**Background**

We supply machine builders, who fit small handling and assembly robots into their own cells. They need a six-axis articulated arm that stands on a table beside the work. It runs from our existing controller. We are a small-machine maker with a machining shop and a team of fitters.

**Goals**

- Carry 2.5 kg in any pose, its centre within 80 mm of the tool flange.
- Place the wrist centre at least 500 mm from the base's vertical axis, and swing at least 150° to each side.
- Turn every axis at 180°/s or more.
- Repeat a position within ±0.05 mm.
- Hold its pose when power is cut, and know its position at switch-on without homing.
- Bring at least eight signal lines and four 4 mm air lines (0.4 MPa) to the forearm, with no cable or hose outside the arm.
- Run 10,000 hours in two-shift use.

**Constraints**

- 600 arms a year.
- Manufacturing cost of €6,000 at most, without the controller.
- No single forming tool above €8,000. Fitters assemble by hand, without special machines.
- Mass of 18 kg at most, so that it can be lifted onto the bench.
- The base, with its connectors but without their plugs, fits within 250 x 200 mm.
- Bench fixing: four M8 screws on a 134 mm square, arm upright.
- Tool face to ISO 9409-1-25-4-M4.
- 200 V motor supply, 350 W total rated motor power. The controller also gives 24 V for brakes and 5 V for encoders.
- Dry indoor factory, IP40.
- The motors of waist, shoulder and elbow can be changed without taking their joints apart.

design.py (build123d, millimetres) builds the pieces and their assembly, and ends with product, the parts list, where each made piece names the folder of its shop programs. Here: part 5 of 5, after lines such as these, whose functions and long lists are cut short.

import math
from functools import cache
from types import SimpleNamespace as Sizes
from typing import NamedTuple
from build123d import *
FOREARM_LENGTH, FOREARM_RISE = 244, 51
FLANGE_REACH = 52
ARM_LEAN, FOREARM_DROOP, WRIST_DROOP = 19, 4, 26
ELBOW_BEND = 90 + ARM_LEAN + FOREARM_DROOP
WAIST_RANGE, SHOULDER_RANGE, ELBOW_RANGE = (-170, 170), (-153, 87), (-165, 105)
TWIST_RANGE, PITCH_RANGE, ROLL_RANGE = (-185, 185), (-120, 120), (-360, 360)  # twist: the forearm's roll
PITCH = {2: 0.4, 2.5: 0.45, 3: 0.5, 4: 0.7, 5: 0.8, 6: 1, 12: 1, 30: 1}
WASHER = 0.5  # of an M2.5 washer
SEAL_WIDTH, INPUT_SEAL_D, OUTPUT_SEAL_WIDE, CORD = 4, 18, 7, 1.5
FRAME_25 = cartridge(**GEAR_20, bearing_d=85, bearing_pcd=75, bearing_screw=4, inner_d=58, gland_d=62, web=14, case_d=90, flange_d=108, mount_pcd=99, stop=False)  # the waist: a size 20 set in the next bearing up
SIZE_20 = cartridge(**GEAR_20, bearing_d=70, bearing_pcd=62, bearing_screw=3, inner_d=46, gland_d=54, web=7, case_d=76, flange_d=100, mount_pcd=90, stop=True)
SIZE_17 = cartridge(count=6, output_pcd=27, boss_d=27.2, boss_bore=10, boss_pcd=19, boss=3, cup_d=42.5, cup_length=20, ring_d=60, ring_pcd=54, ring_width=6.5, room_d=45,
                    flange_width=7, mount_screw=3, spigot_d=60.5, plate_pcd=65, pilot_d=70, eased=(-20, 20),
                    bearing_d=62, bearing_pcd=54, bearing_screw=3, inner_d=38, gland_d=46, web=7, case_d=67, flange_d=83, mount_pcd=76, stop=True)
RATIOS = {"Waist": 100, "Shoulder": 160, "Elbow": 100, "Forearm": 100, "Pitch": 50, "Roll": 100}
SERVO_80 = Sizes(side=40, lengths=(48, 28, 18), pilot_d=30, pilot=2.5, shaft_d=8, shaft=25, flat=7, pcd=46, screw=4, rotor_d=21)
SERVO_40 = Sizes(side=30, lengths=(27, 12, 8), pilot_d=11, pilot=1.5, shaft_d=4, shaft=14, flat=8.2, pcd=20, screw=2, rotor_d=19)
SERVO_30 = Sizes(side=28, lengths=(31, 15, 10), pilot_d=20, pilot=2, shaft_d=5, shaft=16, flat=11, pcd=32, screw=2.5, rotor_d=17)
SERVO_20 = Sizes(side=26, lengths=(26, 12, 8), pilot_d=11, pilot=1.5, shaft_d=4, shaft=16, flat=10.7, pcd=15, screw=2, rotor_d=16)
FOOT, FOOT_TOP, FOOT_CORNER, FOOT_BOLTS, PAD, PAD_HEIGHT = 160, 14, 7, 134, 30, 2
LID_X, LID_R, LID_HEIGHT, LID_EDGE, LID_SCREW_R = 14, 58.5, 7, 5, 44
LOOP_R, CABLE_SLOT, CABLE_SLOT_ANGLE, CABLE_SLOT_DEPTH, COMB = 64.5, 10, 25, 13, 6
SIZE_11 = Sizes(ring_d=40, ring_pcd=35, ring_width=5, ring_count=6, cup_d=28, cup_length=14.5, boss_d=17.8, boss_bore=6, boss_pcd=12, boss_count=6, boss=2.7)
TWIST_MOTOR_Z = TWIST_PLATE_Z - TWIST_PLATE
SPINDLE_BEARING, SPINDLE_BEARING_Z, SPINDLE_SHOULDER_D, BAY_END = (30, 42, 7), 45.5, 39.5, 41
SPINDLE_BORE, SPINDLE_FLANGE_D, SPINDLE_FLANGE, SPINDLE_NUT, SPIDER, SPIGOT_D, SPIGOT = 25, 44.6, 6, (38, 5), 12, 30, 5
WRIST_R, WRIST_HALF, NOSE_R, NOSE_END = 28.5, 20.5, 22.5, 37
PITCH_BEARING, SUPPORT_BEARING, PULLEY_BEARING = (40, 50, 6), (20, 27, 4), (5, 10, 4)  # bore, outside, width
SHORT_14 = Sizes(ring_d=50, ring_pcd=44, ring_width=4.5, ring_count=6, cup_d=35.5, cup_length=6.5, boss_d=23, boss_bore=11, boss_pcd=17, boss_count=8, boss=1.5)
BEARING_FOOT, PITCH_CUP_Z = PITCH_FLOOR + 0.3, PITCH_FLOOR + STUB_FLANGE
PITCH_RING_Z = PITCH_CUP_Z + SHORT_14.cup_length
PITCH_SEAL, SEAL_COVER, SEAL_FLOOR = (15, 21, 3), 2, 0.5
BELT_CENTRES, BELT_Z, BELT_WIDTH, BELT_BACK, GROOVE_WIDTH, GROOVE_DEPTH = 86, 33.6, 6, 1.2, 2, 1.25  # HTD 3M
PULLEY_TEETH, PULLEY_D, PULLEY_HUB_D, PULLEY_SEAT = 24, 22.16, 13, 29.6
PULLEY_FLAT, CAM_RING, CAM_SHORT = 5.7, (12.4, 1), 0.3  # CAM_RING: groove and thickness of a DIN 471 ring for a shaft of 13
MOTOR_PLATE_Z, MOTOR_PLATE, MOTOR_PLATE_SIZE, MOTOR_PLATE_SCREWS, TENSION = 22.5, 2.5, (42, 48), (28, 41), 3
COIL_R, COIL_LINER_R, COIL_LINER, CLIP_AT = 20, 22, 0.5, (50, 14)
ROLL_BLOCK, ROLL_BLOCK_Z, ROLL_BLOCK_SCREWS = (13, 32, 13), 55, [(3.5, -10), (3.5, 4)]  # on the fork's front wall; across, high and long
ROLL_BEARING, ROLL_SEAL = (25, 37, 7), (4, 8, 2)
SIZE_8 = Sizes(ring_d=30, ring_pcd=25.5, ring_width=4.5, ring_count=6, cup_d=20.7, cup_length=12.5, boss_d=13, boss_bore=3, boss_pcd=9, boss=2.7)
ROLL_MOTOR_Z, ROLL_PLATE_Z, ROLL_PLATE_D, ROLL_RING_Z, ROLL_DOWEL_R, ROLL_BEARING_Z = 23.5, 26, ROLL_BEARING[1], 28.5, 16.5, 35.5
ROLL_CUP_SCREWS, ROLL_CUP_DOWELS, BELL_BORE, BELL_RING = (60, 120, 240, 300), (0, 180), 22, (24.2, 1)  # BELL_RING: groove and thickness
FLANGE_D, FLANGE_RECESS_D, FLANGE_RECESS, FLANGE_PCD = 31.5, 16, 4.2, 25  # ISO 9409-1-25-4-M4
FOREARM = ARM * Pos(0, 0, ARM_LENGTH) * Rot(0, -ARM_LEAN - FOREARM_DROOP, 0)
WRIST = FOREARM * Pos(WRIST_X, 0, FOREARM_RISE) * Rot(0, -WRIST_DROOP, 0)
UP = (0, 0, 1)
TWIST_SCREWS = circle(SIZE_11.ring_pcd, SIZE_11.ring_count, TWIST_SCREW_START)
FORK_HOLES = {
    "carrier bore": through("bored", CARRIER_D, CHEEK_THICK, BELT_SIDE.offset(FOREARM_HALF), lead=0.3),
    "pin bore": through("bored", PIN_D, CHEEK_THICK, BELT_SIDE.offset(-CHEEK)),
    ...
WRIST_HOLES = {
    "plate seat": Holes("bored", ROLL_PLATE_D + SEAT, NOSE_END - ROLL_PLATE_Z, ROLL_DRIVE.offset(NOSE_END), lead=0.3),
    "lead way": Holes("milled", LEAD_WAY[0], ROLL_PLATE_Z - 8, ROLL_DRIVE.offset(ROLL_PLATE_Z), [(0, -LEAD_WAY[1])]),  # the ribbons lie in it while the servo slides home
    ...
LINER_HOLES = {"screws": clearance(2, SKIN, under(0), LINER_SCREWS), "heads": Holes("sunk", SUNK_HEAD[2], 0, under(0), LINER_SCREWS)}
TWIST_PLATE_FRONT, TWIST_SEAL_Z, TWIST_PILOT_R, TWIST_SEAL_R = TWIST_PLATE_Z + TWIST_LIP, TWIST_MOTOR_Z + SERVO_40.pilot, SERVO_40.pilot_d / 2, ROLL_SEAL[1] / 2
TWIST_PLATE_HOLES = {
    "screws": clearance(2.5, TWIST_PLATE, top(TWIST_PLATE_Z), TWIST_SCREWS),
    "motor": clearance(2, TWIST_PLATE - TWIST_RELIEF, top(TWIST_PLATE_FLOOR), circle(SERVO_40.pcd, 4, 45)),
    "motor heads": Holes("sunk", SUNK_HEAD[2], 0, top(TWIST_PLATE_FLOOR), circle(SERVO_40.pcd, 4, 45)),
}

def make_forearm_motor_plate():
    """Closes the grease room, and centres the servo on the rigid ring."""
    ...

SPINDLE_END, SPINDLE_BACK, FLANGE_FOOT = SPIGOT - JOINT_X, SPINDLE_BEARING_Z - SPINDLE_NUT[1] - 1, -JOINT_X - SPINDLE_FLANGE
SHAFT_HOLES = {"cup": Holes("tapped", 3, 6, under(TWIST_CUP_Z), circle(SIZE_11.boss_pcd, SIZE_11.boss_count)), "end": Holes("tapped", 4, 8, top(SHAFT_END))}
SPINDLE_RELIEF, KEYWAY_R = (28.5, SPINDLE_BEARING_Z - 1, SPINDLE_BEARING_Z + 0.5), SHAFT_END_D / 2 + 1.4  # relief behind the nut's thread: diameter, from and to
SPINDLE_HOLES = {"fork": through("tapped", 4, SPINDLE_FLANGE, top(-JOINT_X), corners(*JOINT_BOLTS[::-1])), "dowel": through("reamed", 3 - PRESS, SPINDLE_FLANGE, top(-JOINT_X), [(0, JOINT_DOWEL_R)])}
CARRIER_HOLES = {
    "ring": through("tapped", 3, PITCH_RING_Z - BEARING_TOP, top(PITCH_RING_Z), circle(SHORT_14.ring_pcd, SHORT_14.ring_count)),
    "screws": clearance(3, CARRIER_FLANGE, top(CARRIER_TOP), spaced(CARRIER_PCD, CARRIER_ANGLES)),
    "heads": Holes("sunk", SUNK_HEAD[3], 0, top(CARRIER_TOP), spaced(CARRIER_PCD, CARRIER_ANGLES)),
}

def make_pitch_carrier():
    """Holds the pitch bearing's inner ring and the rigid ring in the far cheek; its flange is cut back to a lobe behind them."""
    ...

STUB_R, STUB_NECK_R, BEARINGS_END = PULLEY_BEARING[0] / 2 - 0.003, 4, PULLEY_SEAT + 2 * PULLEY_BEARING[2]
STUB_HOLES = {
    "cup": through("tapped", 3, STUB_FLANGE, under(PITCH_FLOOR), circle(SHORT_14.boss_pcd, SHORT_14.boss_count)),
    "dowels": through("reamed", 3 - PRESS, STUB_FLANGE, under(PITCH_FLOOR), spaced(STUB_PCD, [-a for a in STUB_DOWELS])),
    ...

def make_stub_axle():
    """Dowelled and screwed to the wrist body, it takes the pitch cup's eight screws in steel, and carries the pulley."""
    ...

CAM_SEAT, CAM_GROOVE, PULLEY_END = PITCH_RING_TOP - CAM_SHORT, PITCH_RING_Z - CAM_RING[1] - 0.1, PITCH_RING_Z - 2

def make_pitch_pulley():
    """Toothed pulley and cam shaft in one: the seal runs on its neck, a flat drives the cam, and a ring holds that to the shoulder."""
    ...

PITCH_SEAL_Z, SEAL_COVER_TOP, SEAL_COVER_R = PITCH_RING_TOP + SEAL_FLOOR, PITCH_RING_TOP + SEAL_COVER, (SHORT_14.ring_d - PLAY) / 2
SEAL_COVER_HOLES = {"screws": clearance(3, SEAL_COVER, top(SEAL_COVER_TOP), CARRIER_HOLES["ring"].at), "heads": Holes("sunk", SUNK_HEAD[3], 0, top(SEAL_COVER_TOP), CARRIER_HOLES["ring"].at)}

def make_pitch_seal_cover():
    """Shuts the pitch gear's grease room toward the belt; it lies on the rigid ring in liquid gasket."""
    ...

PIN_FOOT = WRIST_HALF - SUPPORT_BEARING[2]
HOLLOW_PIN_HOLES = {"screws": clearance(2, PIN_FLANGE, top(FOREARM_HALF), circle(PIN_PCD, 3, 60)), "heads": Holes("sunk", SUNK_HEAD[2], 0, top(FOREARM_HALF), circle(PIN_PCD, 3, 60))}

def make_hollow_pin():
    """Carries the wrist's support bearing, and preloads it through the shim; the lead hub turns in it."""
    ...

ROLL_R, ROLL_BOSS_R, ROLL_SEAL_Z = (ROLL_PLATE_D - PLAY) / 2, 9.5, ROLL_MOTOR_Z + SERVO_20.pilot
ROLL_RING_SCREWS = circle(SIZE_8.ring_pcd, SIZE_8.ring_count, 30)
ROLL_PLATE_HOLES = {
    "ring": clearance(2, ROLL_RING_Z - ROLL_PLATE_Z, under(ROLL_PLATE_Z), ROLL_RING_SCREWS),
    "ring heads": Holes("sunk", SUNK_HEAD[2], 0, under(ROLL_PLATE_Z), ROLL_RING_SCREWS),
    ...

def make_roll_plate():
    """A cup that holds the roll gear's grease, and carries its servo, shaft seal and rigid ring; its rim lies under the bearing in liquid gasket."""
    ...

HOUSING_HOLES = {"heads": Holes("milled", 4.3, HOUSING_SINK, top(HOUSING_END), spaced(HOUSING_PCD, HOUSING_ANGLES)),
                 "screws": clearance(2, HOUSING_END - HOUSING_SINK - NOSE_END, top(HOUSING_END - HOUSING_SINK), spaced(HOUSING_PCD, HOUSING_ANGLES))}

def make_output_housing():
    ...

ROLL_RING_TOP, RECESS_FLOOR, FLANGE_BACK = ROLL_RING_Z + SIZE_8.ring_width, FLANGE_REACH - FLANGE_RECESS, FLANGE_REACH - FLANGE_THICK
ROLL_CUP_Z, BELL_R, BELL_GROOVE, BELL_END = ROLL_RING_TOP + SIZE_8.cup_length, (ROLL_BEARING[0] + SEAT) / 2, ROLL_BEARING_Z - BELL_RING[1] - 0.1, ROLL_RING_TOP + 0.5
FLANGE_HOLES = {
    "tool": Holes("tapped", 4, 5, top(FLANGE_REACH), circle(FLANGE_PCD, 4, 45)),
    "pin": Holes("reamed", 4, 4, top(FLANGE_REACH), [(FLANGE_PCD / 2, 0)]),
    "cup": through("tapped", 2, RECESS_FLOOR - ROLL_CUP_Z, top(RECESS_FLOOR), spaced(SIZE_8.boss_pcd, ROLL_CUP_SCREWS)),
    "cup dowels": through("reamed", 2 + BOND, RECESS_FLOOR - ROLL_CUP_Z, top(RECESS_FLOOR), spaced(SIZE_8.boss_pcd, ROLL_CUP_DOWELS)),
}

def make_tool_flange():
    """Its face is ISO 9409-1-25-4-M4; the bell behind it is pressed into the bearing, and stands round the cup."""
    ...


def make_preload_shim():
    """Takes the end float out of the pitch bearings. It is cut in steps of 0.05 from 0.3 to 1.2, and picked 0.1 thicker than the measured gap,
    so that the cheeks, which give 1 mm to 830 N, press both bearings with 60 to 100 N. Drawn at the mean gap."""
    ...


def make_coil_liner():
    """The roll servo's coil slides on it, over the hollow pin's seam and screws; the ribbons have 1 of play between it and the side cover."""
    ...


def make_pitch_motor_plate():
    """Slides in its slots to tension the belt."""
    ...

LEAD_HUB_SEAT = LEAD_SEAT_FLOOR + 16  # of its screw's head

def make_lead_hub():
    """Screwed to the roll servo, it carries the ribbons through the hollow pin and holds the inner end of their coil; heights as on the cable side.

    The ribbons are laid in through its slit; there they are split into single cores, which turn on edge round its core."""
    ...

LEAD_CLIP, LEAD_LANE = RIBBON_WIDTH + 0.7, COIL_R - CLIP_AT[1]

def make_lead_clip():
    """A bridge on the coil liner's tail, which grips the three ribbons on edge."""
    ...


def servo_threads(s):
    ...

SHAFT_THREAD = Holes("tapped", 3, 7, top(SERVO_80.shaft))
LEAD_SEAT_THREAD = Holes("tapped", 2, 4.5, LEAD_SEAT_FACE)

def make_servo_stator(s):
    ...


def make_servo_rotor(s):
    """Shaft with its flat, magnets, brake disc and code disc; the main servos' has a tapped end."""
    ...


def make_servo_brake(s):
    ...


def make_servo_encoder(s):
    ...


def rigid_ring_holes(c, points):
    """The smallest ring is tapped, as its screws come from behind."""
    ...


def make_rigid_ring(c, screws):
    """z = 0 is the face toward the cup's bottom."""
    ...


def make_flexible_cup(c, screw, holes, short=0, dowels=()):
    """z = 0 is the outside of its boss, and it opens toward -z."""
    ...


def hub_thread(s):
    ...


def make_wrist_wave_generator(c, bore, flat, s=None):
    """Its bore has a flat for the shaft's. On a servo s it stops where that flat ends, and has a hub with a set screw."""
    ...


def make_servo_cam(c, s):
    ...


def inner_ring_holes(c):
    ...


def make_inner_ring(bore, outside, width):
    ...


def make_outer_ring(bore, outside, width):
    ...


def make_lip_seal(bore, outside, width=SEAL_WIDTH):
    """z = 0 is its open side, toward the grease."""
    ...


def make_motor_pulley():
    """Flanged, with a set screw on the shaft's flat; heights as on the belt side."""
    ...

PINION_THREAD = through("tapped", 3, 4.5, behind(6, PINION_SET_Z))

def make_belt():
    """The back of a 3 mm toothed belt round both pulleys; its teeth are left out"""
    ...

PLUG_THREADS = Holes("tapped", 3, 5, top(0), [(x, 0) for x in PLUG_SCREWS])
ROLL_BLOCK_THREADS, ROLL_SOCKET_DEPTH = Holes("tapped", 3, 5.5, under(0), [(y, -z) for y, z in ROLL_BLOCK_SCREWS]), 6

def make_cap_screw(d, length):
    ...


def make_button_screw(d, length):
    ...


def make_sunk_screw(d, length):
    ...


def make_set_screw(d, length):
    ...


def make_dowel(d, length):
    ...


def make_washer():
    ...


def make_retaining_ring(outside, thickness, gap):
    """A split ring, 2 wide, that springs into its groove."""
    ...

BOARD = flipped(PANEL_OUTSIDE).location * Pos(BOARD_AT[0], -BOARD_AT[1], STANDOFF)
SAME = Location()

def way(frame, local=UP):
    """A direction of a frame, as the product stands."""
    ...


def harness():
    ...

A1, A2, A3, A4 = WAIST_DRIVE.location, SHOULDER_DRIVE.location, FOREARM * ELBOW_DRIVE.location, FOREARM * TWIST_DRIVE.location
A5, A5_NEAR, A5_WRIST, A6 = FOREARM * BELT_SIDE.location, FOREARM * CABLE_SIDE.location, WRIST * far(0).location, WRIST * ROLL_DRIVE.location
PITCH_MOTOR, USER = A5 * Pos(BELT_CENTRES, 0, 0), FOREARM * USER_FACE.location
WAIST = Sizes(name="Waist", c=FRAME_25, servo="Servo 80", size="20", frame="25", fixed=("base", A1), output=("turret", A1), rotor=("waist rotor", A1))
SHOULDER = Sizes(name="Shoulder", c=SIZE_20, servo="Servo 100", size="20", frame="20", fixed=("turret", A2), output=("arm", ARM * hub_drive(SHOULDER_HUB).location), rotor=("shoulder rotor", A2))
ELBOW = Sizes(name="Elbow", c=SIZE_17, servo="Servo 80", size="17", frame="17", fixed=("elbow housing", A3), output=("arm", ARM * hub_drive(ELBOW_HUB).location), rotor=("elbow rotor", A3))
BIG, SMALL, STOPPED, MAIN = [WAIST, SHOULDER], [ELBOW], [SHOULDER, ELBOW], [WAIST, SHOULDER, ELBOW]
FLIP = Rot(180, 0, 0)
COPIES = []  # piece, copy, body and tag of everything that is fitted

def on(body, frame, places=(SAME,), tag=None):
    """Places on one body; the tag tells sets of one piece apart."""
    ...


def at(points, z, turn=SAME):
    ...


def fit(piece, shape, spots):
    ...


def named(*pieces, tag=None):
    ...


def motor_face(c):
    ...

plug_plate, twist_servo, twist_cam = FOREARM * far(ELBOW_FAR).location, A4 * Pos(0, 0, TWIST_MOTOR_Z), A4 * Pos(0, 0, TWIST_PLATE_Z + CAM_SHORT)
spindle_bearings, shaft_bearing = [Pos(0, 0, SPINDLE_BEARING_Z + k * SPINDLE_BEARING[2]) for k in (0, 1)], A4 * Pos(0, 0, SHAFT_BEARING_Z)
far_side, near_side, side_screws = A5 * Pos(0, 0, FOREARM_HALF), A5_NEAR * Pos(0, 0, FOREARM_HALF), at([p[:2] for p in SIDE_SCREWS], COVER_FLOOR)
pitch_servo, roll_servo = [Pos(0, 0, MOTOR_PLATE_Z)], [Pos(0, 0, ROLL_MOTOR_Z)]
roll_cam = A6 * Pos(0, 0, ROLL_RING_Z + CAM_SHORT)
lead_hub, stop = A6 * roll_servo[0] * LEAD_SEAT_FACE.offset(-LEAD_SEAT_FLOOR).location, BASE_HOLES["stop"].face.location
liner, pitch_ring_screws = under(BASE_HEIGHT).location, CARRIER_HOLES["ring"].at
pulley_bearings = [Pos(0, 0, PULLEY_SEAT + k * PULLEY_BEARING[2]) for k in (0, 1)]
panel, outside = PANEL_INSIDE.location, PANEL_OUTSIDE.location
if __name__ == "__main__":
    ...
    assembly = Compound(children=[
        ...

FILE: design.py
        *fit("Forearm cup screw", make_cap_screw(3, 8), on("forearm", A4, SHAFT_HOLES["cup"].places(SIZE_11.boss))),  # Forearm cup screw
        *fit("Forearm wave generator", make_servo_cam(SIZE_11, SERVO_40), on("forearm rotor", twist_cam)),  # Forearm wave generator
        *fit("Forearm motor plate", make_forearm_motor_plate(), on("elbow housing", A4)),  # Forearm motor plate
        *fit("Forearm motor screw", make_sunk_screw(2, 10), on("elbow housing", A4, TWIST_PLATE_HOLES["motor heads"].places())),  # Forearm motor screw
        *fit("Forearm gear screw", make_cap_screw(2.5, 30), on("elbow housing", A4, at(TWIST_SCREWS, TWIST_MOTOR_Z, FLIP))),  # Forearm gear screw
        *fit("Servo 40 stator", make_servo_stator(SERVO_40), on("elbow housing", twist_servo)),  # Servo 40 stator
        *fit("Servo 40 rotor", make_servo_rotor(SERVO_40), on("forearm rotor", twist_servo)),  # Servo 40 rotor
        *fit("Servo 40 brake", make_servo_brake(SERVO_40), on("elbow housing", twist_servo)),  # Servo 40 brake
        *fit("Servo 40 encoder", make_servo_encoder(SERVO_40), on("elbow housing", twist_servo)),  # Servo 40 encoder

        *fit("Pitch carrier", make_pitch_carrier(), on("forearm", A5)),  # Pitch carrier
        *fit("Pitch bearing inner ring", make_inner_ring(*PITCH_BEARING), on("forearm", A5 * Pos(0, 0, BEARING_FOOT))),  # Pitch bearing inner ring
        *fit("Pitch bearing outer ring", make_outer_ring(*PITCH_BEARING), on("wrist", A5_WRIST * Pos(0, 0, BEARING_FOOT))),  # Pitch bearing outer ring
        *fit("Hollow pin", make_hollow_pin(), on("forearm", A5_NEAR)),  # Hollow pin
        *fit("Preload shim", make_preload_shim(), on("forearm", A5_NEAR * Pos(0, 0, WRIST_HALF))),  # Preload shim
        *fit("Support bearing inner ring", make_inner_ring(*SUPPORT_BEARING), on("forearm", A5_NEAR * Pos(0, 0, PIN_FOOT))),  # Support bearing inner ring
        *fit("Support bearing outer ring", make_outer_ring(*SUPPORT_BEARING), on("wrist", A5_NEAR * Pos(0, 0, PIN_FOOT))),  # Support bearing outer ring
        *fit("Pitch stop pin", make_dowel(3, 8), on("forearm", FOREARM, FORK_HOLES["stop"].places(-8))),  # Pitch stop pin
        *fit("Pitch rigid ring", make_rigid_ring(SHORT_14, pitch_ring_screws), on("forearm", A5 * Pos(0, 0, PITCH_RING_Z) * FLIP)),  # Pitch rigid ring
        *fit("Pitch flexspline", make_flexible_cup(SHORT_14, 3, STUB_HOLES["cup"].at, CAM_SHORT), on("wrist", A5_WRIST * Pos(0, 0, PITCH_CUP_Z) * FLIP)),  # Pitch flexspline
        *fit("Pitch cup screw", make_button_screw(3, 5), on("wrist", A5_WRIST, at(STUB_HOLES["cup"].at, PITCH_CUP_Z + SHORT_14.boss))),  # Pitch cup screw
        *fit("Pitch wave generator", make_wrist_wave_generator(SHORT_14, PULLEY_HUB_D, PULLEY_FLAT), on("pitch input", A5 * Pos(0, 0, CAM_SEAT) * FLIP)),  # Pitch wave generator
        *fit("Cam ring", make_retaining_ring(CAM_RING[0] + 4, CAM_RING[1], 3), on("pitch input", A5 * Pos(0, 0, PITCH_RING_Z) * FLIP)),  # Cam ring
        *fit("Pitch seal cover", make_pitch_seal_cover(), on("forearm", A5)),  # Pitch seal cover
        *fit("Pitch seal", make_lip_seal(*PITCH_SEAL), on("forearm", A5 * Pos(0, 0, PITCH_SEAL_Z))),  # Pitch seal
        *fit("Stub dowel", make_dowel(3, 6), on("wrist", WRIST, WRIST_HOLES["stub dowels"].places(-3))),  # Stub dowel
        *fit("Stub axle", make_stub_axle(), on("wrist", A5_WRIST)),  # Stub axle
        *fit("Pitch pulley", make_pitch_pulley(), on("pitch input", A5)),  # Pitch pulley
        *fit("Pulley bearing inner ring", make_inner_ring(*PULLEY_BEARING), [spot for k, p in enumerate(pulley_bearings) for spot in on("wrist", A5 * p, tag=k)]),  # Pulley bearing inner ring
        *fit("Pulley bearing outer ring", make_outer_ring(*PULLEY_BEARING), [spot for k, p in enumerate(pulley_bearings) for spot in on("pitch input", A5 * p, tag=k)]),  # Pulley bearing outer ring
        *fit("Pulley washer", make_washer(), on("wrist", A5 * Pos(0, 0, BEARINGS_END))),  # Pulley washer
        *fit("Pulley screw", make_button_screw(2.5, 6), on("wrist", A5_WRIST * Pos(0, 0, BEARINGS_END + WASHER))),  # Pulley screw
        *fit("Pitch motor plate", make_pitch_motor_plate(), on("forearm", PITCH_MOTOR, pitch_servo)),  # Pitch motor plate
        *fit("Servo 30 stator", make_servo_stator(SERVO_30), on("forearm", PITCH_MOTOR, pitch_servo)),  # Servo 30 stator
        *fit("Servo 30 rotor", make_servo_rotor(SERVO_30), on("pitch rotor", PITCH_MOTOR, pitch_servo)),  # Servo 30 rotor
        *fit("Servo 30 brake", make_servo_brake(SERVO_30), on("forearm", PITCH_MOTOR, pitch_servo)),  # Servo 30 brake
        *fit("Servo 30 encoder", make_servo_encoder(SERVO_30), on("forearm", PITCH_MOTOR, pitch_servo)),  # Servo 30 encoder
        *fit("Motor pulley", make_motor_pulley(), on("pitch rotor", PITCH_MOTOR)),  # Motor pulley
        *fit("Pulley set screw", make_set_screw(3, 4), on("pitch rotor", PITCH_MOTOR, PINION_THREAD.places(0.19))),  # Pulley set screw
        *fit("Belt", make_belt(), on("forearm", A5 * Pos(0, 0, BELT_Z))),  # Belt
        *fit("Pitch motor screw", make_cap_screw(2.5, 6), on("forearm", PITCH_MOTOR * pitch_servo[0], servo_threads(SERVO_30).places(MOTOR_PLATE))),  # Pitch motor screw
        *fit("Tension screw", make_cap_screw(3, 8), on("forearm", FOREARM, FORK_HOLES["motor plate"].places(MOTOR_PLATE))),  # Tension screw
        *fit("Pitch screw", make_sunk_screw(3, 10), [*on("forearm", A5, CARRIER_HOLES["heads"].places(), "carrier"), *on("wrist", A5_WRIST, STUB_HOLES["heads"].places(), "stub"),
                                                     *on("forearm", A5, SEAL_COVER_HOLES["heads"].places(), "ring")]),  # Pitch screw
        *fit("Hollow pin screw", make_sunk_screw(2, 5), on("forearm", A5_NEAR, HOLLOW_PIN_HOLES["heads"].places())),  # Hollow pin screw
        *fit("Lead hub", make_lead_hub(), on("wrist", lead_hub)),  # Lead hub
        *fit("Lead hub screw", make_cap_screw(2, 20), on("wrist", lead_hub * Pos(0, 0, LEAD_HUB_SEAT))),  # Lead hub screw
        *fit("Coil liner", make_coil_liner(), on("forearm", near_side)),  # Coil liner
        *fit("Lead clip", make_lead_clip(), on("forearm", near_side * Pos(*CLIP_AT, COIL_LINER))),  # Lead clip
        *fit("Sunk screw", make_sunk_screw(2, 6), on("wrist", A6, ROLL_PLATE_HOLES["ring heads"].places(), "roll ring") + on("base", liner, LINER_HOLES["heads"].places(), "liner")),  # Sunk screw
        *fit("Long sunk screw", make_sunk_screw(2, 8), on("wrist", A6, ROLL_PLATE_HOLES["motor heads"].places(), "roll servo") + on("forearm", near_side, at([CLIP_AT], COIL_LINER + LEAD_CLIP), "clip")),  # Long sunk screw
        *fit("Wrist screw", make_cap_screw(2, 5), on("flange", A6, at(FLANGE_HOLES["cup"].at, ROLL_CUP_Z - SIZE_8.boss, FLIP))),  # Wrist screw

        *fit("Servo 20 stator", make_servo_stator(SERVO_20), on("wrist", A6, roll_servo)),  # Servo 20 stator
        *fit("Servo 20 rotor", make_servo_rotor(SERVO_20), on("roll rotor", A6, roll_servo)),  # Servo 20 rotor
        *fit("Servo 20 brake", make_servo_brake(SERVO_20), on("wrist", A6, roll_servo)),  # Servo 20 brake
        *fit("Servo 20 encoder", make_servo_encoder(SERVO_20), on("wrist", A6, roll_servo)),  # Servo 20 encoder
        *fit("Roll motor plate", make_roll_plate(), on("wrist", A6)),  # Roll motor plate
        *fit("Roll dowel", make_dowel(2, 6), on("wrist", WRIST, WRIST_HOLES["dowel"].places(-3.5))),  # Roll dowel
        *fit("Roll seal", make_lip_seal(*ROLL_SEAL), on("wrist", A6 * Pos(0, 0, ROLL_SEAL_Z + ROLL_SEAL[2]) * FLIP, tag="flange")
             + on("elbow housing", A4 * Pos(0, 0, TWIST_SEAL_Z + ROLL_SEAL[2]) * FLIP, tag="forearm")),  # Roll seal
        *fit("Roll rigid ring", make_rigid_ring(SIZE_8, ROLL_RING_SCREWS), on("wrist", A6 * Pos(0, 0, ROLL_RING_TOP))),  # Roll rigid ring
        *fit("Roll flexspline", make_flexible_cup(SIZE_8, 2, FLANGE_HOLES["cup"].at, CAM_SHORT, FLANGE_HOLES["cup dowels"].at), on("flange", A6 * Pos(0, 0, ROLL_CUP_Z))),  # Roll flexspline
        *fit("Roll cup dowel", make_dowel(2, 5), on("flange", A6, FLANGE_HOLES["cup dowels"].places(-5))),  # Roll cup dowel
        *fit("Roll wave generator", make_servo_cam(SIZE_8, SERVO_20), on("roll rotor", roll_cam)),  # Roll wave generator
        *fit("Roll set screw", make_set_screw(2, 3), on("roll rotor", roll_cam, hub_thread(SERVO_20).places(0.75), "flange") + on("forearm rotor", twist_cam, hub_thread(SERVO_40).places(0.75), "forearm")),  # Roll set screw
        *fit("Roll bearing inner ring", make_inner_ring(*ROLL_BEARING), on("flange", A6 * Pos(0, 0, ROLL_BEARING_Z))),  # Roll bearing inner ring
        *fit("Roll bearing outer ring", make_outer_ring(*ROLL_BEARING), on("wrist", A6 * Pos(0, 0, ROLL_BEARING_Z))),  # Roll bearing outer ring

        *fit("Retaining ring", make_retaining_ring(BELL_RING[0] + 4, BELL_RING[1], 4), on("flange", A6 * Pos(0, 0, ROLL_BEARING_Z) * FLIP)),  # Retaining ring
        *fit("Output housing", make_output_housing(), on("wrist", A6)),  # Output housing
        *fit("Housing screw", make_cap_screw(2, 14), on("wrist", A6, HOUSING_HOLES["screws"].places())),  # Housing screw
        *fit("Tool flange", make_tool_flange(), on("flange", A6)),  # Tool flange
    ])

    # ============================================================ the product
    WHITE, BLUE, BLACK = "#f4f4f2 paint", "#1460a8 paint", "blackened steel"

    def made(material, finish, *names):
        return {name: {"folder": name.lower().replace(" ", "_"), "material": material, "finish": finish} for name in names}

    def threads(*rows):
        return [{"male": False, "d": row.d, "pitch": PITCH[row.d], "from": tuple(p.position), "to": tuple((p * Pos(0, 0, -row.depth)).position)} for row in rows for p in row.places()]

    def unit(name, finish, material, grams, **more):
        return {"bought": name, "finish": finish, "material": material, "grams": grams, **more}

    def servo(watts, kind, torque, grams, **tapped):
        name = f"{kind} 200 V {watts} W {torque} N m, with 24 V holding brake and 17-bit absolute encoder"
        looks = {"stator": ("black paint", "aluminium"), "rotor": ("steel", "steel"), "brake": ("dark grey paint", "steel"), "encoder": ("#e6e2d6 plastic", "PBT-GF30")}
        return {f"Servo {watts} {part}": unit(name, *look, g) | ({"threads": threads(*tapped[part])} if part in tapped else {}) for (part, look), g in zip(looks.items(), grams)}

    def gear_set(joint, kind, grams):
        return {f"{joint} {part}": unit(f"strain wave reducer set {kind}, {RATIOS[joint]}:1", "steel", "steel", g) for part, g in zip(("rigid ring", "flexspline", "wave generator"), grams)}

    def bearing(piece, name, grams, size="", **inner):
        return {f"{piece} inner ring{size}": unit(name, "steel", "steel", grams[0], **inner), f"{piece} outer ring{size}": unit(name, "steel", "steel", grams[1])}

    def seal(bore, outside, width, grams):
        return unit(f"radial lip seal {bore} x {outside} x {width}", "black rubber", "rubber NBR", grams)

    def thread(male, d, start, end):
        return {"male": male, "d": d, "pitch": PITCH[d], "from": (0, 0, start), "to": (0, 0, end)}

    # Cap screws are class 12.9; all screws but the covers' and the earth screws are set with threadlocker
    dark_screws = {"Cover screw": "ISO4762 M3x8", "Waist bearing screw": "ISO4762 M4x20", "Bearing screw": "ISO10642 M3x25", "Cup screw": "ISO4762 M5x10", "Ring screw 20": "ISO4762 M3x14", "Ring screw 17": "ISO4762 M3x12",
                   "Motor screw": "ISO4762 M4x10", "Cam screw": "ISO4762 M2.5x6", "Hub set screw": "ISO4026 M3x3", "Hub end screw": "ISO4762 M3x8", "Plate screw": "ISO4762 M2.5x8", "Mounting screw 20": "ISO4762 M4x12", "Mounting screw 17": "ISO4762 M3x10",
                   "Waist output screw": "ISO4762 M5x20", "Output screw": "ISO4762 M5x12", "Stop block screw": "ISO4762 M6x16", "Port plug": "ISO4026 M6x5", "Fork screw": "ISO4762 M4x14",
                   "Pulley set screw": "ISO4026 M3x4", "Pitch motor screw": "ISO4762 M2.5x6", "Tension screw": "ISO4762 M3x8", "Pitch screw": "ISO10642 M3x10", "Hollow pin screw": "ISO10642 M2x5",
                   "Pitch cup screw": "ISO7380 M3x5", "Pulley screw": "ISO7380 M2.5x6", "Sunk screw": "ISO10642 M2x6", "Long sunk screw": "ISO10642 M2x8", "Wrist screw": "ISO4762 M2x5",
                   "Retainer screw": "ISO4762 M3x8", "Shaft screw": "ISO4762 M4x10", "Forearm cup screw": "ISO4762 M3x8", "Forearm motor screw": "ISO10642 M2x10", "Forearm gear screw": "ISO4762 M2.5x30",
                   "Roll set screw": "ISO4026 M2x3", "Lead hub screw": "ISO4762 M2x20"}
    bright_screws = {"Arm cover screw": "ISO7380 M3x16", "Side cover screw": "ISO4762 M2.5x6", "Top cover screw": "ISO4762 M2.5x6", "Housing screw": "ISO4762 M2x14", "Earth screw": "ISO7380 M4x6", "Short button screw": "ISO7380 M3x5",
                     "Button screw": "ISO7380 M3x6", "Long button screw": "ISO7380 M3x8", "Roll block screw": "ISO7380 M3x10", "User plate screw": "ISO7380 M2.5x6"}
    standard = {"Dowel": "ISO2338 3x10", "Case dowel": "ISO2338 3x10", "Stop block dowel": "ISO2338 6x22", "Stub dowel": "ISO2338 3x6", "Roll dowel": "ISO2338 2x6", "Roll cup dowel": "ISO2338 2x5", "Earth stud": "STUD M4x12", "Earth nut": "ISO10511 M4",
                "Standoff": "STANDOFF M3x8", "Pulley washer": "ISO7089 M2.5", "Plate O-ring 20": "ORING 69x1.5", "Plate O-ring 17": "ORING 58x1.5", **{f"Bearing O-ring {v.frame}": f"ORING {v.c.gland_d}x{CORD}" for v in MAIN}}
    pieces = {
        # The castings come from the foundry heat treated to T6, which has no step here
        **made("aluminium A356", BLUE, "Base"),
        **made("aluminium A356", WHITE, "Turret", "Upper arm", "Elbow housing", "Forearm fork", "Wrist body"),
        **made("ABS", "#f4f4f2 plastic", "Turret lid", "Shoulder motor cover", "Shoulder cap", "Arm cover", "Elbow cap", "Elbow motor cover", "Elbow rear cover", "Elbow top cover", "Side cover", "Belt cover"),
        **made("acetal (POM)", "#e8e4d8 plastic", "Waist sleeve", "Waist liner", "Coil liner", "Stop buffer"),
        **made("PA12", "black plastic", "Lead hub", "Lead clip"),
        **made("aluminium 6061-T6", "aluminium", "Gear case 25", "Gear case 20", "Gear case 17", "Motor plate 20", "Motor plate 17", "Forearm gear case", "Forearm motor plate", "Pitch seal cover"),
        **made("aluminium 7075-T6", "dark grey anodised aluminium", "Pitch pulley"),
        **made("alloy steel 42CrMo4", BLACK, "Cam hub", "Forearm spindle", "Forearm shaft", "Pitch carrier", "Stub axle", "Hollow pin", "Roll motor plate", "Output housing", "Tool flange", "Stop ring 20", "Stop ring 17"),
        **made("steel C45", BLACK, "Stop block"),
        **made("steel DC01", "zinc steel", "Bottom plate", "Pitch motor plate", "Cable clamp", "Bearing retainer", "Plug plate"),
        **made("steel DC01", BLUE, "Connector panel"),
        **made("steel DC01", WHITE, "User plate"),
        **made("stainless steel 304", "stainless steel", "Motor shim", "Preload shim", "Cup washer 20", "Cup washer 17"),
        **made("rubber EPDM", "black rubber", "Cable comb", "Shoulder comb", "Elbow comb"),
        **made("FR4", "green plastic", "Backup board"),
        **servo(100, "AC servo motor", 0.318, (345, 120, 170, 40), rotor=[SHAFT_THREAD]),
        **servo(80, "AC servo motor", 0.255, (290, 100, 170, 40), rotor=[SHAFT_THREAD]),
        **servo(40, "built-in AC servo motor", 0.127, (78, 44, 40, 8), stator=[servo_threads(SERVO_40)]),
        **servo(30, "built-in AC servo motor", 0.095, (90, 48, 55, 12), stator=[servo_threads(SERVO_30)]),
        **servo(20, "built-in AC servo motor with ribbon leads,", 0.064, (52, 32, 28, 7), stator=[servo_threads(SERVO_20), LEAD_SEAT_THREAD]),
        **gear_set("Waist", "size 20", (105, 45, 80)), **gear_set("Shoulder", "size 20", (105, 45, 80)), **gear_set("Elbow", "size 17", (66, 30, 54)),
        **gear_set("Forearm", "size 11", (24, 8, 18)), **gear_set("Pitch", "size 14, short cup", (31, 10, 22)), **gear_set("Roll", "size 8", (12, 5, 9)),
        **bearing("Bearing", "crossed roller output bearing of frame 25, 85 x 17", (335, 295), " 25", threads=threads(*list(inner_ring_holes(FRAME_25).values())[:2])),
        **bearing("Bearing", "crossed roller bearing for size 20 strain wave sets, 70 x 17", (210, 200), " 20", threads=threads(*list(inner_ring_holes(SIZE_20).values())[:2])),
        **bearing("Bearing", "crossed roller bearing for size 17 strain wave sets, 62 x 17", (135, 180), " 17", threads=threads(*list(inner_ring_holes(SIZE_17).values())[:2])),
        **bearing("Pitch bearing", "sealed ball bearing 6708, 40 x 50 x 6", (10, 13)), **bearing("Roll bearing", "sealed four-point contact bearing 25 x 37 x 7", (9, 13)),
        **bearing("Spindle bearing", "sealed angular contact bearing 71806, 30 x 42 x 7", (11, 15)), **bearing("Shaft bearing", "sealed ball bearing 6704, 20 x 27 x 4", (2.5, 3.5)),
        **bearing("Support bearing", "sealed ball bearing 6704, 20 x 27 x 4", (2.5, 3.5)), **bearing("Pulley bearing", "sealed ball bearing MR105, 5 x 10 x 4", (0.5, 0.8)),
        **{f"Output seal {v.frame}": seal(v.c.inner_d, v.c.inner_d + OUTPUT_SEAL_WIDE, SEAL_WIDTH, grams) for v, grams in zip(MAIN, (3.5, 3, 2.5))},
        "Input seal": seal(SERVO_80.shaft_d, INPUT_SEAL_D, SEAL_WIDTH, 1.5), "Pitch seal": seal(*PITCH_SEAL, 1), "Roll seal": seal(*ROLL_SEAL, 0.2),
        "Motor pulley": unit("toothed pulley HTD 3M, 15 teeth, bore 5", "aluminium", "aluminium", 4, threads=threads(PINION_THREAD._replace(depth=3.5))),
        "Belt": unit("toothed belt HTD 3M, 77 teeth, 6 wide", "black rubber", "rubber CR", 3.5),  # it bears 67 N, and the servo's peak pulls 40
        "Main connector": unit("flanged round socket, 55 pins, 250 V 5 A", "#55594a paint", "aluminium", 45),
        "User connector": unit("M12 panel socket, 10 pins, 30 V 1 A", "black plastic", "brass", 9, threads=[thread(True, 12, 0, -4), thread(True, 12, 6, 2)]),
        "Dust cap": unit("screw cap for an M12 socket", "#d8202a plastic", "PA6", 0.5, threads=[thread(False, 12, 2, 6)]),
        "Air fitting": unit("M5 bulkhead barb for 4 mm tube, M3 port, 8 bar", "#33363a paint", "brass", 0.9, threads=[thread(True, 5, 0, -4), thread(False, 3, 1.5, -2)]),
        "Power block": unit("branch block with moulded leads and a keyed socket, 18 ways at 2.5 mm, 250 V 3 A", "black plastic", "PA6-GF30", 12, threads=threads(PLUG_THREADS)),
        "Signal block": unit("branch block with moulded leads and a keyed socket, 22 ways at 1.5 mm, 50 V 1 A", "grey plastic", "PA6-GF30", 17, threads=threads(PLUG_THREADS)),
        "Roll block": unit("end block for crimp contacts, with two keyed sockets, 5 ways at 3 mm for 250 V 1 A and 6 ways for 5 V", "black plastic", "PA6-GF30", 7, threads=threads(ROLL_BLOCK_THREADS)),
        "Bumper": unit("polyurethane sleeve 8 x 14 x 12, 90 Shore A", "black rubber", "TPU", 1.6),
        "Waist stop pin": unit("hardened dowel pin ISO 8734 8 x 26", "steel", "bearing steel 100Cr6", 10),
        "Spindle nut": unit("thin slotted lock nut M30 x 1, 38 x 5", BLACK, "steel", 16, threads=[thread(False, SPINDLE_BEARING[0], 0, SPINDLE_NUT[1])]),
        "Shaft key": unit("parallel key DIN 6885 A 3 x 3 x 10", "steel", "steel C45", 0.7),
        "Shaft washer": unit("thick washer 4.3 x 13 x 4", BLACK, "steel", 3.7),
        "Backup cell": unit("primary lithium cell AA 3.6 V 2.4 Ah, with fuse, lead and plug", "#6a3fa0 plastic", "steel", 19),
        "Cell clip": unit("screw-down clip for an AA cell", "black plastic", "PA6", 1.5),
        "Retaining ring": unit("light retaining ring for a shaft of 25, 1 thick", BLACK, "spring steel", 1.1, flexible=True),
        "Cam ring": unit("retaining ring DIN 471 13 x 1", BLACK, "spring steel", 0.6, flexible=True),
        "Pitch stop pin": unit("hardened dowel pin ISO 8734 3 x 8", "steel", "bearing steel 100Cr6", 0.4),
        "Cable tie": unit("cable tie 2.5 wide", "black plastic", "PA6", 0.2, flexible=True),
        "Earth lug": unit("ring terminal M4", "tin", "copper", 0.4),
        "Hole plug": unit("hole plug 8", "#f4f4f2 plastic", "LDPE", 0.2, flexible=True),
        **{name: {"bought": size, "finish": BLACK} for name, size in dark_screws.items()},
        **{name: {"bought": size, "finish": "zinc steel"} for name, size in bright_screws.items()},
        **{name: {"bought": size} for name, size in standard.items()},
    }
    pieces["Roll rigid ring"]["threads"] = threads(rigid_ring_holes(SIZE_8, ROLL_RING_SCREWS))
    for name, s in (("Roll", SERVO_20), ("Forearm", SERVO_40)):
        pieces[f"{name} wave generator"]["threads"] = threads(hub_thread(s)._replace(depth=2))
    pieces["Forearm spindle"]["threads"] = [thread(True, SPINDLE_BEARING[0], SPINDLE_BACK, SPINDLE_RELIEF[1]), *threads(SPINDLE_HOLES["fork"])]

    def put(copies, frame=SAME, local=UP, travel=60):
        return {"put": copies, "from": way(frame, local), "travel": travel}

    def group(name, first, *steps):
        return {"group": name, "steps": [{"put": first}, *steps]}

    DOWN, NEAR, FAR, BACK, FRONT = (0, 0, -1), (0, -1, 0), (0, 1, 0), (1, 0, 0), (-1, 0, 0)

    def servo_copies(name, tag=None):
        return named(*[f"{name} {part}" for part in ("stator", "rotor", "brake", "encoder")], tag=tag)

    def cartridge_steps(v):
        """Builds one cartridge aside: the gear half, the motor half, and the two together."""
        frame = v.fixed[1]

        def own(*names):
            return named(*[n.format(size=v.size, frame=v.frame, joint=v.name) for n in names], tag=v.name)

        return [
            group(f"{v.name} motor", own("Motor plate {size}"), put(own("Input seal"), frame), put(own("Plate O-ring {size}"), frame), put(own("Motor shim"), frame, DOWN),
                  put(servo_copies(v.servo, v.name), frame, DOWN), put(own("Motor screw"), frame, DOWN, 120), put(own("Cam hub"), frame), put(own("Hub end screw"), frame), put(own("Hub set screw"), frame, BACK),
                  put(own("{joint} wave generator"), frame), put(own("Cam screw"), frame)),
            group(f"{v.name} cartridge", own("Gear case {frame}"), put(own("Case dowel"), frame, DOWN), put(own("Bearing O-ring {frame}"), frame), put(own("Bearing outer ring {frame}", "Bearing inner ring {frame}"), frame),
                  put(own("Output seal {frame}"), frame), *[put(own("Stop ring {frame}"), frame)] * v.c.stop, put(own("Bearing screw", "Waist bearing screw"), frame), put(own("Dowel"), frame),
                  put(own("{joint} flexspline"), frame, DOWN), put(own("Cup washer {size}"), frame, DOWN), put(own("Cup screw"), frame, DOWN), put(own("{joint} rigid ring"), frame, DOWN), put(own("Ring screw {size}"), frame, DOWN),
                  put([f"@{v.name} motor"], frame, DOWN), put(own("Plate screw"), frame, DOWN, 120)),
        ]

    def closed(cover, screws, frame, local, tag=None):
        return [put(cover, frame, local, 80), put(named(screws, tag=tag), frame, local, 80)]

    def comb_step(name, frame):
        """In from the motor's side, under the cover's lugs, and then along the lines into the window."""
        return {"put": named(name), "path": [way(frame, move) for move in ((0, 0, -14), (-11, 0, 0), (0, 0, -130))]}

    def earthed(tag, frame, local):
        return [*[put([terminal], frame, local, 80) for terminal in named("Earth lug", tag=tag)], put(named("Earth screw", tag=tag), frame, local, 80)]

    order = [
        *cartridge_steps(WAIST), *cartridge_steps(SHOULDER), *cartridge_steps(ELBOW),
        group("roll drive", named("Roll motor plate"), put(named("Roll rigid ring"), A6), put(named("Sunk screw", tag="roll ring"), A6, DOWN), put(named("Roll seal", tag="flange"), A6, DOWN), put(servo_copies("Servo 20"), A6, DOWN),
              put(named("Long sunk screw", tag="roll servo"), A6), put(named("Roll wave generator"), A6), put(named("Roll set screw", tag="flange"), A6, BACK)),
        group("roll output", named("Output housing"), put(named("Roll bearing outer ring", "Roll bearing inner ring"), A6, DOWN), put(named("Tool flange"), A6), put(named("Retaining ring"), A6, DOWN),
              put(named("Roll flexspline"), A6, DOWN), put(named("Roll cup dowel"), A6), put(named("Wrist screw"), A6, DOWN)),
        group("stub", named("Stub axle"), put(named("Stub dowel"), A5, DOWN)),
        group("wrist", named("Wrist body"), put(named("Roll dowel"), A6), put(named("Pitch bearing outer ring", "Pitch bearing inner ring"), A5), put(named("Support bearing outer ring", "Support bearing inner ring"), A5_NEAR)),
        group("hollow pin", named("Hollow pin"), put(named("Preload shim"), A5_NEAR, DOWN)),
        group("seal cover", named("Pitch seal cover"), put(named("Pitch seal"), A5)),
        group("pitch input", named("Pitch pulley"), *[put(named("Pulley bearing outer ring", "Pulley bearing inner ring", tag=k), A5) for k in (0, 1)], put(["@seal cover"], A5, DOWN),
              put(named("Pitch wave generator"), A5, DOWN), put(named("Cam ring"), A5, DOWN)),
        group("pitch motor", named("Pitch motor plate"), put(servo_copies("Servo 30"), A5, DOWN), put(named("Pitch motor screw"), A5), put(named("Motor pulley"), A5), put(named("Pulley set screw"), A5, BACK)),
        group("user plate", named("User plate"), put(named("User connector", "Air fitting", tag="forearm"), USER), put(named("Dust cap", tag="forearm"), USER)),
        group("spindle", named("Forearm spindle"), put(named("Dowel", tag="fork"), A4), put(named("Bearing retainer"), A4, DOWN),
              *[put(named("Spindle bearing outer ring", "Spindle bearing inner ring", tag=k), A4, DOWN) for k in (1, 0)], put(named("Spindle nut"), A4, DOWN)),
        group("forearm shaft", named("Forearm shaft"), put(named("Shaft bearing outer ring", "Shaft bearing inner ring"), A4, UP, 90), put(named("Shaft key"), A4, BACK),
              put(named("Forearm flexspline"), A4, DOWN), put(named("Forearm cup screw"), A4, DOWN)),
        group("forearm motor", named("Forearm motor plate"), put(named("Roll seal", tag="forearm"), A4, DOWN), put(servo_copies("Servo 40"), A4, DOWN), put(named("Forearm motor screw"), A4),
              put(named("Forearm wave generator"), A4), put(named("Roll set screw", tag="forearm"), A4, BACK)),
        group("plugs", named("Plug plate"), put(named("Power block", "Signal block"), plug_plate, DOWN), put(named("Button screw", tag="plugs"), plug_plate)),
        group("forearm", named("Elbow housing"), put(["@Elbow cartridge"], A3, UP, 180), put(named("Mounting screw 17"), A3, UP, 80),
              put(["@spindle"], A4), put(named("Retainer screw"), A4), put(named("Forearm gear case"), A4, DOWN, 80), put(["@forearm shaft"], A4, DOWN, 140), put(named("Forearm rigid ring"), A4, DOWN),
              put(["@forearm motor"], A4, DOWN), put(named("Forearm gear screw"), A4, DOWN, 100), *closed(named("Shaft washer"), "Shaft screw", A4, UP),
              put(named("Forearm fork"), FOREARM, FRONT), put(named("Fork screw"), FOREARM, FRONT, 240), put(named("Hole plug"), FOREARM, FRONT, 100),
              # The leads of the power and signal blocks, which still hang loose, pass the spindle's window with their crimp contacts on, and are latched into the roll block and the pitch servo's plugs
              {"put": named("Roll block"), "path": [way(FOREARM, (20, 0, FOREARM_RISE - ROLL_BLOCK_Z)), way(FOREARM, (0, -60, 0))]}, put(named("Roll block screw"), FOREARM, FRONT, 100),
              put(["@wrist"], FOREARM, FRONT, 90), put(named("Pitch carrier"), A5), put(named("Pitch screw", tag="carrier"), A5), put(["@hollow pin"], A5_NEAR), put(named("Hollow pin screw", "Pitch stop pin"), A5_NEAR),
              put(named("Coil liner"), A5_NEAR),  # the roll servo's ribbons go ahead of it, out through the hollow pin
              put(["@roll drive"], A6, UP, 80), put(["@roll output"], A6), put(named("Housing screw"), A6),
              *closed(named("Lead hub"), "Lead hub screw", A5_NEAR, UP), *closed(named("Lead clip"), "Long sunk screw", A5_NEAR, UP, "clip"),
              *closed(["@stub"], "Pitch screw", A5, UP, "stub"), *closed(named("Pitch flexspline"), "Pitch cup screw", A5, UP), put(named("Pitch rigid ring"), A5),
              *closed(["@pitch input"], "Pitch screw", A5, UP, "ring"), *closed(named("Pulley washer"), "Pulley screw", A5, UP), put(["@pitch motor"], A5, UP, 90),
              {"put": named("Belt"), "in_place": "wound"},  # an endless belt: it is slipped over both pulleys with the motor slid forward
              put(named("Tension screw"), A5)),
        group("panel", named("Connector panel"), put(named("Standoff", "Earth stud"), panel), put(named("Main connector") + named("User connector", "Air fitting", tag="base"), panel), put(named("Button screw", tag="main") + named("Dust cap", tag="base"), panel),
              put(named("Cell clip"), panel, DOWN), *[put([terminal], panel, DOWN) for terminal in named("Earth lug", tag="panel")], put(named("Short button screw", "Earth nut"), panel, DOWN),
              put(named("Backup cell"), panel, FRONT, 80), put(named("Backup board"), BOARD), put(named("Button screw", tag="board"), BOARD)),
        group("stop", named("Stop block"), put(named("Waist stop pin")), put(named("Bumper"))),
        group("sleeve", named("Waist sleeve"), {"put": named("Cable tie"), "in_place": "tied"}),
        group("upper arm", named("Upper arm"), put(named("Stop buffer"), SAME, FAR)),
        {"put": named("Base")}, put(["@Waist cartridge"], A1, UP, 180), put(named("Mounting screw 20", tag="Waist"), A1, UP, 90), put(named("Waist liner"), A1, UP, 110), put(named("Sunk screw", tag="liner")),
        # Cables have no steps here, simplified. The harness is tied to the sleeve and goes in with it; its ends are drawn up through the turret's slot
        put(["@sleeve"], A1, UP, 110), put(named("Button screw", tag="sleeve"), A1, UP, 80),
        *closed(named("Bottom plate"), "Button screw", SAME, DOWN, "bottom"), put(named("Stop block dowel"), SAME, BACK), *closed(["@stop"], "Stop block screw", SAME, BACK),
        put(named("Turret")), put(named("Waist output screw"), A1, UP, 180), put(named("Port plug"), SAME, NEAR), *earthed("turret", SAME, UP),
        {"put": named("Cable comb"), "path": [[0, 0, 23], [LID_X - LOOP_R + 3, 0, 0], [0, 0, 80]]},
        # The plugs pass the open window beside the shoulder's cartridge; the loops are laid round it, and the arm is threaded on
        put(["@Shoulder cartridge"], A2, UP, 180), put(named("Mounting screw 20", tag="Shoulder"), A2, UP, 90), put(["@upper arm"], A2), put(named("Output screw", tag="Shoulder"), A2), comb_step("Shoulder comb", A2),
        # The same at the elbow. Only then are the windows closed, the trunks plugged in, and the tubes pushed onto the barbs of the loose user plate; a trunk is changed with both cartridges in place
        put(["@forearm"], SAME, FAR, 100), put(named("Output screw", tag="Elbow"), A3), comb_step("Elbow comb", A3), *closed(["@plugs"], "Button screw", plug_plate, UP, "plug plate"),
        *closed(named("Cable clamp"), "Button screw", SAME, NEAR, "clamp"),
        *earthed("arm", SAME, NEAR), *earthed("fork", SAME, NEAR), put(["@user plate"], USER), put(named("User plate screw"), USER),
        *closed(["@panel"], "Long button screw", SAME, BACK, "panel"),
        *closed(named("Turret lid"), "Cover screw", SAME, UP, "lid"), *closed(named("Shoulder motor cover"), "Cover screw", SAME, FAR, "shoulder motor"),
        *closed(named("Arm cover"), "Arm cover screw", SAME, NEAR), *closed(named("Shoulder cap"), "Cover screw", SAME, NEAR, "shoulder cap"), *closed(named("Elbow cap"), "Cover screw", SAME, NEAR, "elbow cap"),
        *closed(named("Elbow motor cover"), "Cover screw", SAME, FAR, "elbow motor"), *closed(named("Elbow top cover"), "Top cover screw", FOREARM, UP), *closed(named("Elbow rear cover"), "Cover screw", FOREARM, BACK, "rear"),
        *closed(named("Belt cover"), "Side cover screw", SAME, FAR, "far"), *closed(named("Side cover"), "Side cover screw", SAME, NEAR, "near"),
    ]

    def pressed(a, b, tag=None):
        return [[first, named(b, tag=tag)[0], "press"] for first in named(a, tag=tag)]

    joins = [
        *[join for v in MAIN for a, b in ((f"Output seal {v.frame}", "Bearing outer ring"), ("Dowel", "Bearing inner ring"), ("Case dowel", "Gear case")) for join in pressed(a, f"{b} {v.frame}", v.name)],
        *[join for v in MAIN for join in pressed("Input seal", f"Motor plate {v.size}", v.name)],
        [named("Dowel", tag="fork")[0], "Forearm spindle-1", "press"], *pressed("Standoff", "Connector panel"), *pressed("Earth stud", "Connector panel"), *pressed("Pitch stop pin", "Forearm fork"),
        *pressed("Stop block dowel", "Base"), *pressed("Stub dowel", "Stub axle"), *pressed("Pitch seal", "Pitch seal cover"), *pressed("Roll bearing inner ring", "Tool flange"),
        *[[named("Roll seal", tag=tag)[0], plate, "press"] for tag, plate in (("flange", "Roll motor plate-1"), ("forearm", "Forearm motor plate-1"))],
        *pressed("Shaft bearing inner ring", "Forearm shaft"), *pressed("Waist stop pin", "Stop block"), *pressed("Bumper", "Waist stop pin"),
        *pressed("Cable comb", "Turret"), *pressed("Shoulder comb", "Turret"), *pressed("Elbow comb", "Elbow housing"), *pressed("Stop buffer", "Upper arm"), *[[tie, "Waist sleeve-1", "tie"] for tie in named("Cable tie")],
        # Thin outer rings, which a press fit would pinch, are set in retaining compound, and so are the roll dowels.
        # The pitch bearings' inner rings slide on, so that carrier and hollow pin can be drawn, and the preload holds them to their shoulders
        ["Pitch bearing outer ring-1", "Wrist body-1", "glue"], ["Support bearing outer ring-1", "Wrist body-1", "glue"], *[[ring, "Pitch pulley-1", "glue"] for ring in named("Pulley bearing outer ring")],
        ["Roll dowel-1", "Wrist body-1", "glue"], *[[pin, "Tool flange-1", "glue"] for pin in named("Roll cup dowel")],
        ["Retaining ring-1", "Tool flange-1", "snap"], ["Cam ring-1", "Pitch pulley-1", "snap"], *[[plug, "Forearm fork-1", "snap"] for plug in named("Hole plug")], ["Backup cell-1", "Cell clip-1", "clamp"],
    ]

    def hinge(name, carrier, body, frame, axis, limits=None, drawn=0):
        return {"name": name, "type": "hinge", "on": carrier, "moves": body, "at": tuple(frame.position), "axis": axis} | ({"range": [v - drawn for v in limits]} if limits else {})

    def geared(joint, rotor, sense=-1):
        gear = joint.split()[0].title()
        return {"follows": rotor, "drive": joint, "ratio": sense * RATIOS[gear], "between": named(f"{gear} wave generator", f"{gear} flexspline"), "unit": True}

    def drive(joint, name, tag, rated, peak, speed):
        return {"joint": joint, "by": named(f"{name} stator", f"{name} rotor", tag=tag), "rated": rated, "peak": peak, "speed": speed, "brake": True}

    product = {
        "name": "Six-axis table-top robot arm",
        "yearly": 600,
        "pieces": pieces,
        "bodies": {body: [copy for _, copy, own, _ in COPIES if own == body] for body in dict.fromkeys(row[2] for row in COPIES)},
        "joins": joins,
        "tolerances": {"together": [["Stop block", "Base"], ["Stub axle", "Wrist body"]]},  # the reamer is run through both pieces of a pair before its two dowels go in
        # Each range is what the joint's own two links allow; the controller keeps the forearm out of the base, the turret and the bench
        "joints": [
            hinge("waist", "base", "turret", A1, UP, WAIST_RANGE),
            hinge("shoulder", "turret", "arm", A2, FAR, SHOULDER_RANGE, ARM_LEAN),
            hinge("elbow", "arm", "elbow housing", A3, FAR, ELBOW_RANGE, -ELBOW_BEND),
            hinge("forearm roll", "elbow housing", "forearm", A4 * spindle_bearings[1], way(A4), TWIST_RANGE),
            hinge("pitch", "forearm", "wrist", A5, FAR, PITCH_RANGE, -WRIST_DROOP),
            hinge("roll", "wrist", "flange", A6 * Pos(0, 0, ROLL_BEARING_Z), way(A6), ROLL_RANGE),
            hinge("waist rotor", "base", "waist rotor", A1 * motor_face(FRAME_25)[0], UP),
            hinge("shoulder rotor", "turret", "shoulder rotor", A2 * motor_face(SIZE_20)[0], FAR),
            hinge("elbow rotor", "elbow housing", "elbow rotor", A3 * motor_face(SIZE_17)[0], FAR),
            hinge("forearm rotor", "elbow housing", "forearm rotor", twist_servo, way(A4)),
            hinge("pitch input", "forearm", "pitch input", A5 * Pos(0, 0, BELT_Z), FAR),
            hinge("pitch rotor", "forearm", "pitch rotor", PITCH_MOTOR * pitch_servo[0], FAR),
            hinge("roll rotor", "wrist", "roll rotor", A6 * roll_servo[0], way(A6)),
        ],
        "couples": [
            geared("waist", "waist rotor"), geared("shoulder", "shoulder rotor"), geared("elbow", "elbow rotor", 1), geared("forearm roll", "forearm rotor"), geared("pitch", "pitch input"), geared("roll", "roll rotor"),
            {"follows": "pitch rotor", "drive": "pitch input", "between": ["Motor pulley-1", "Pitch pulley-1"], "belt": "Belt-1"},
        ],
        # The gearing passes 75% of the motors' torque, which peaks at three times rated; forearm roll, pitch and roll are limited by their gear sets, and the peaks of shoulder and elbow by their amplifiers.
        # Top speeds turn the motors at 4,300 to 5,300 rpm. Stretched out, with the payload's centre 80 beyond the flange, the shoulder holds 27 N m, the elbow 12.8, and forearm roll and pitch 3.4 each.
        # The shoulder's peak would tilt the waist's bearing with 135 N m as drawn, of the 156 that it may bear; its rotor and cam (0.6 kg m2 at the joint) take a share,
        # which leaves under 100 in any pose. Holding takes 36.
        # With a fifth of its travel at 25 N m, the elbow's set averages 17 of its rated 24, and its cam lasts 20,000 hours.
        "drives": [drive("waist", "Servo 80", "Waist", 19, 57, 270), drive("shoulder", "Servo 100", "Shoulder", 38, 90, 200), drive("elbow", "Servo 80", "Elbow", 19, 36, 270),
                   drive("forearm roll", "Servo 40", None, 5, 11, 320), drive("pitch", "Servo 30", None, 3.7, 12, 320), drive("roll", "Servo 20", None, 2.4, 4.8, 320)],
        # 2.5 kg in any pose, centred within 80 of the flange; 3 kg with the flange pointing down
        "tools": [{"on": "Tool flange-1", "at": tuple((A6 * Pos(0, 0, FLANGE_REACH)).position), "payload_kg": 2.5}],
        # Rails; all come from the controller through the main connector, and its two-channel stop circuit cuts the first two:
        #   motors    200 V three-phase, one amplifier each: waist and elbow 0.9 A (2.7 peak), shoulder 1.1 (2.7), forearm roll 0.5 (0.9), pitch 0.4 (1.2), roll 0.3 (0.9)
        #   brakes    24 V, 1.3 A in all, from the controller's brake output; they close without current
        #   encoders  5 V, 0.5 A in all, and an RS-485 pair each, through the backup board (J1)
        #   backup    3.6 V, 0.3 mA, from the fused cell (J5) through the board's resistor and diode; the cell is changed with the 5 V on
        #   earth     1.5 mm2 from the main connector (three pins) to the panel's stud, and on to screws in turret, upper arm and fork; the elbow housing has the earth cores of its two servos,
        #             and the wrist the roll servo's earth ribbon: 0.08 ohm at most. Elsewhere the earth core of each servo's lead is a second path
        #   user      nine lines of 30 V 1 A and their own screen, all floating, from the panel's M12 socket (J6) to the forearm's; four air lines, 0.49 MPa at most
        # Waist and shoulder servos each have a black lead (motor, brake, earth) from the main connector and a grey one (encoder) from J2 (JST PH) and J4 (JST XH), which can't be crossed.
        # The black trunk (main connector) and the grey trunk (J3) end at the power block and the signal block, which feed the servos of elbow, forearm roll and pitch, the roll block and the user socket.
        "cables": harness(),
        "order": order,
        "show": [
            {"move": {"waist": 45, "shoulder": -55, "elbow": 22, "pitch": -27}, "seconds": 1.2},
            {"move": {"shoulder": -72, "elbow": 24, "pitch": -12}, "seconds": 0.6},
            {"move": {"shoulder": -30, "elbow": 25, "pitch": -55, "roll": 180}, "seconds": 0.9},
            {"move": {"waist": -130, "forearm roll": 90, "roll": -200}, "seconds": 1.5},
            {"move": {"shoulder": -60, "elbow": 30, "forearm roll": -100}, "seconds": 1.0},
            {"move": {"waist": -40, "shoulder": -25, "elbow": 75, "forearm roll": 0, "pitch": 60, "roll": 0}, "seconds": 1.1},
            {"move": {"waist": 0, "shoulder": 0, "elbow": 0, "pitch": 0}, "seconds": 1.0},
        ],
        "stands": False,
        "mounted": ["Base-1"],
        "spec": {"grams": 15000, "volts": 200, "watts": 350, "ip": 40, "mates": [["Tool flange-1", f"PCD {FLANGE_PCD}"], ["Base-1", f"holes {FOOT_BOLTS}"]]},
    }
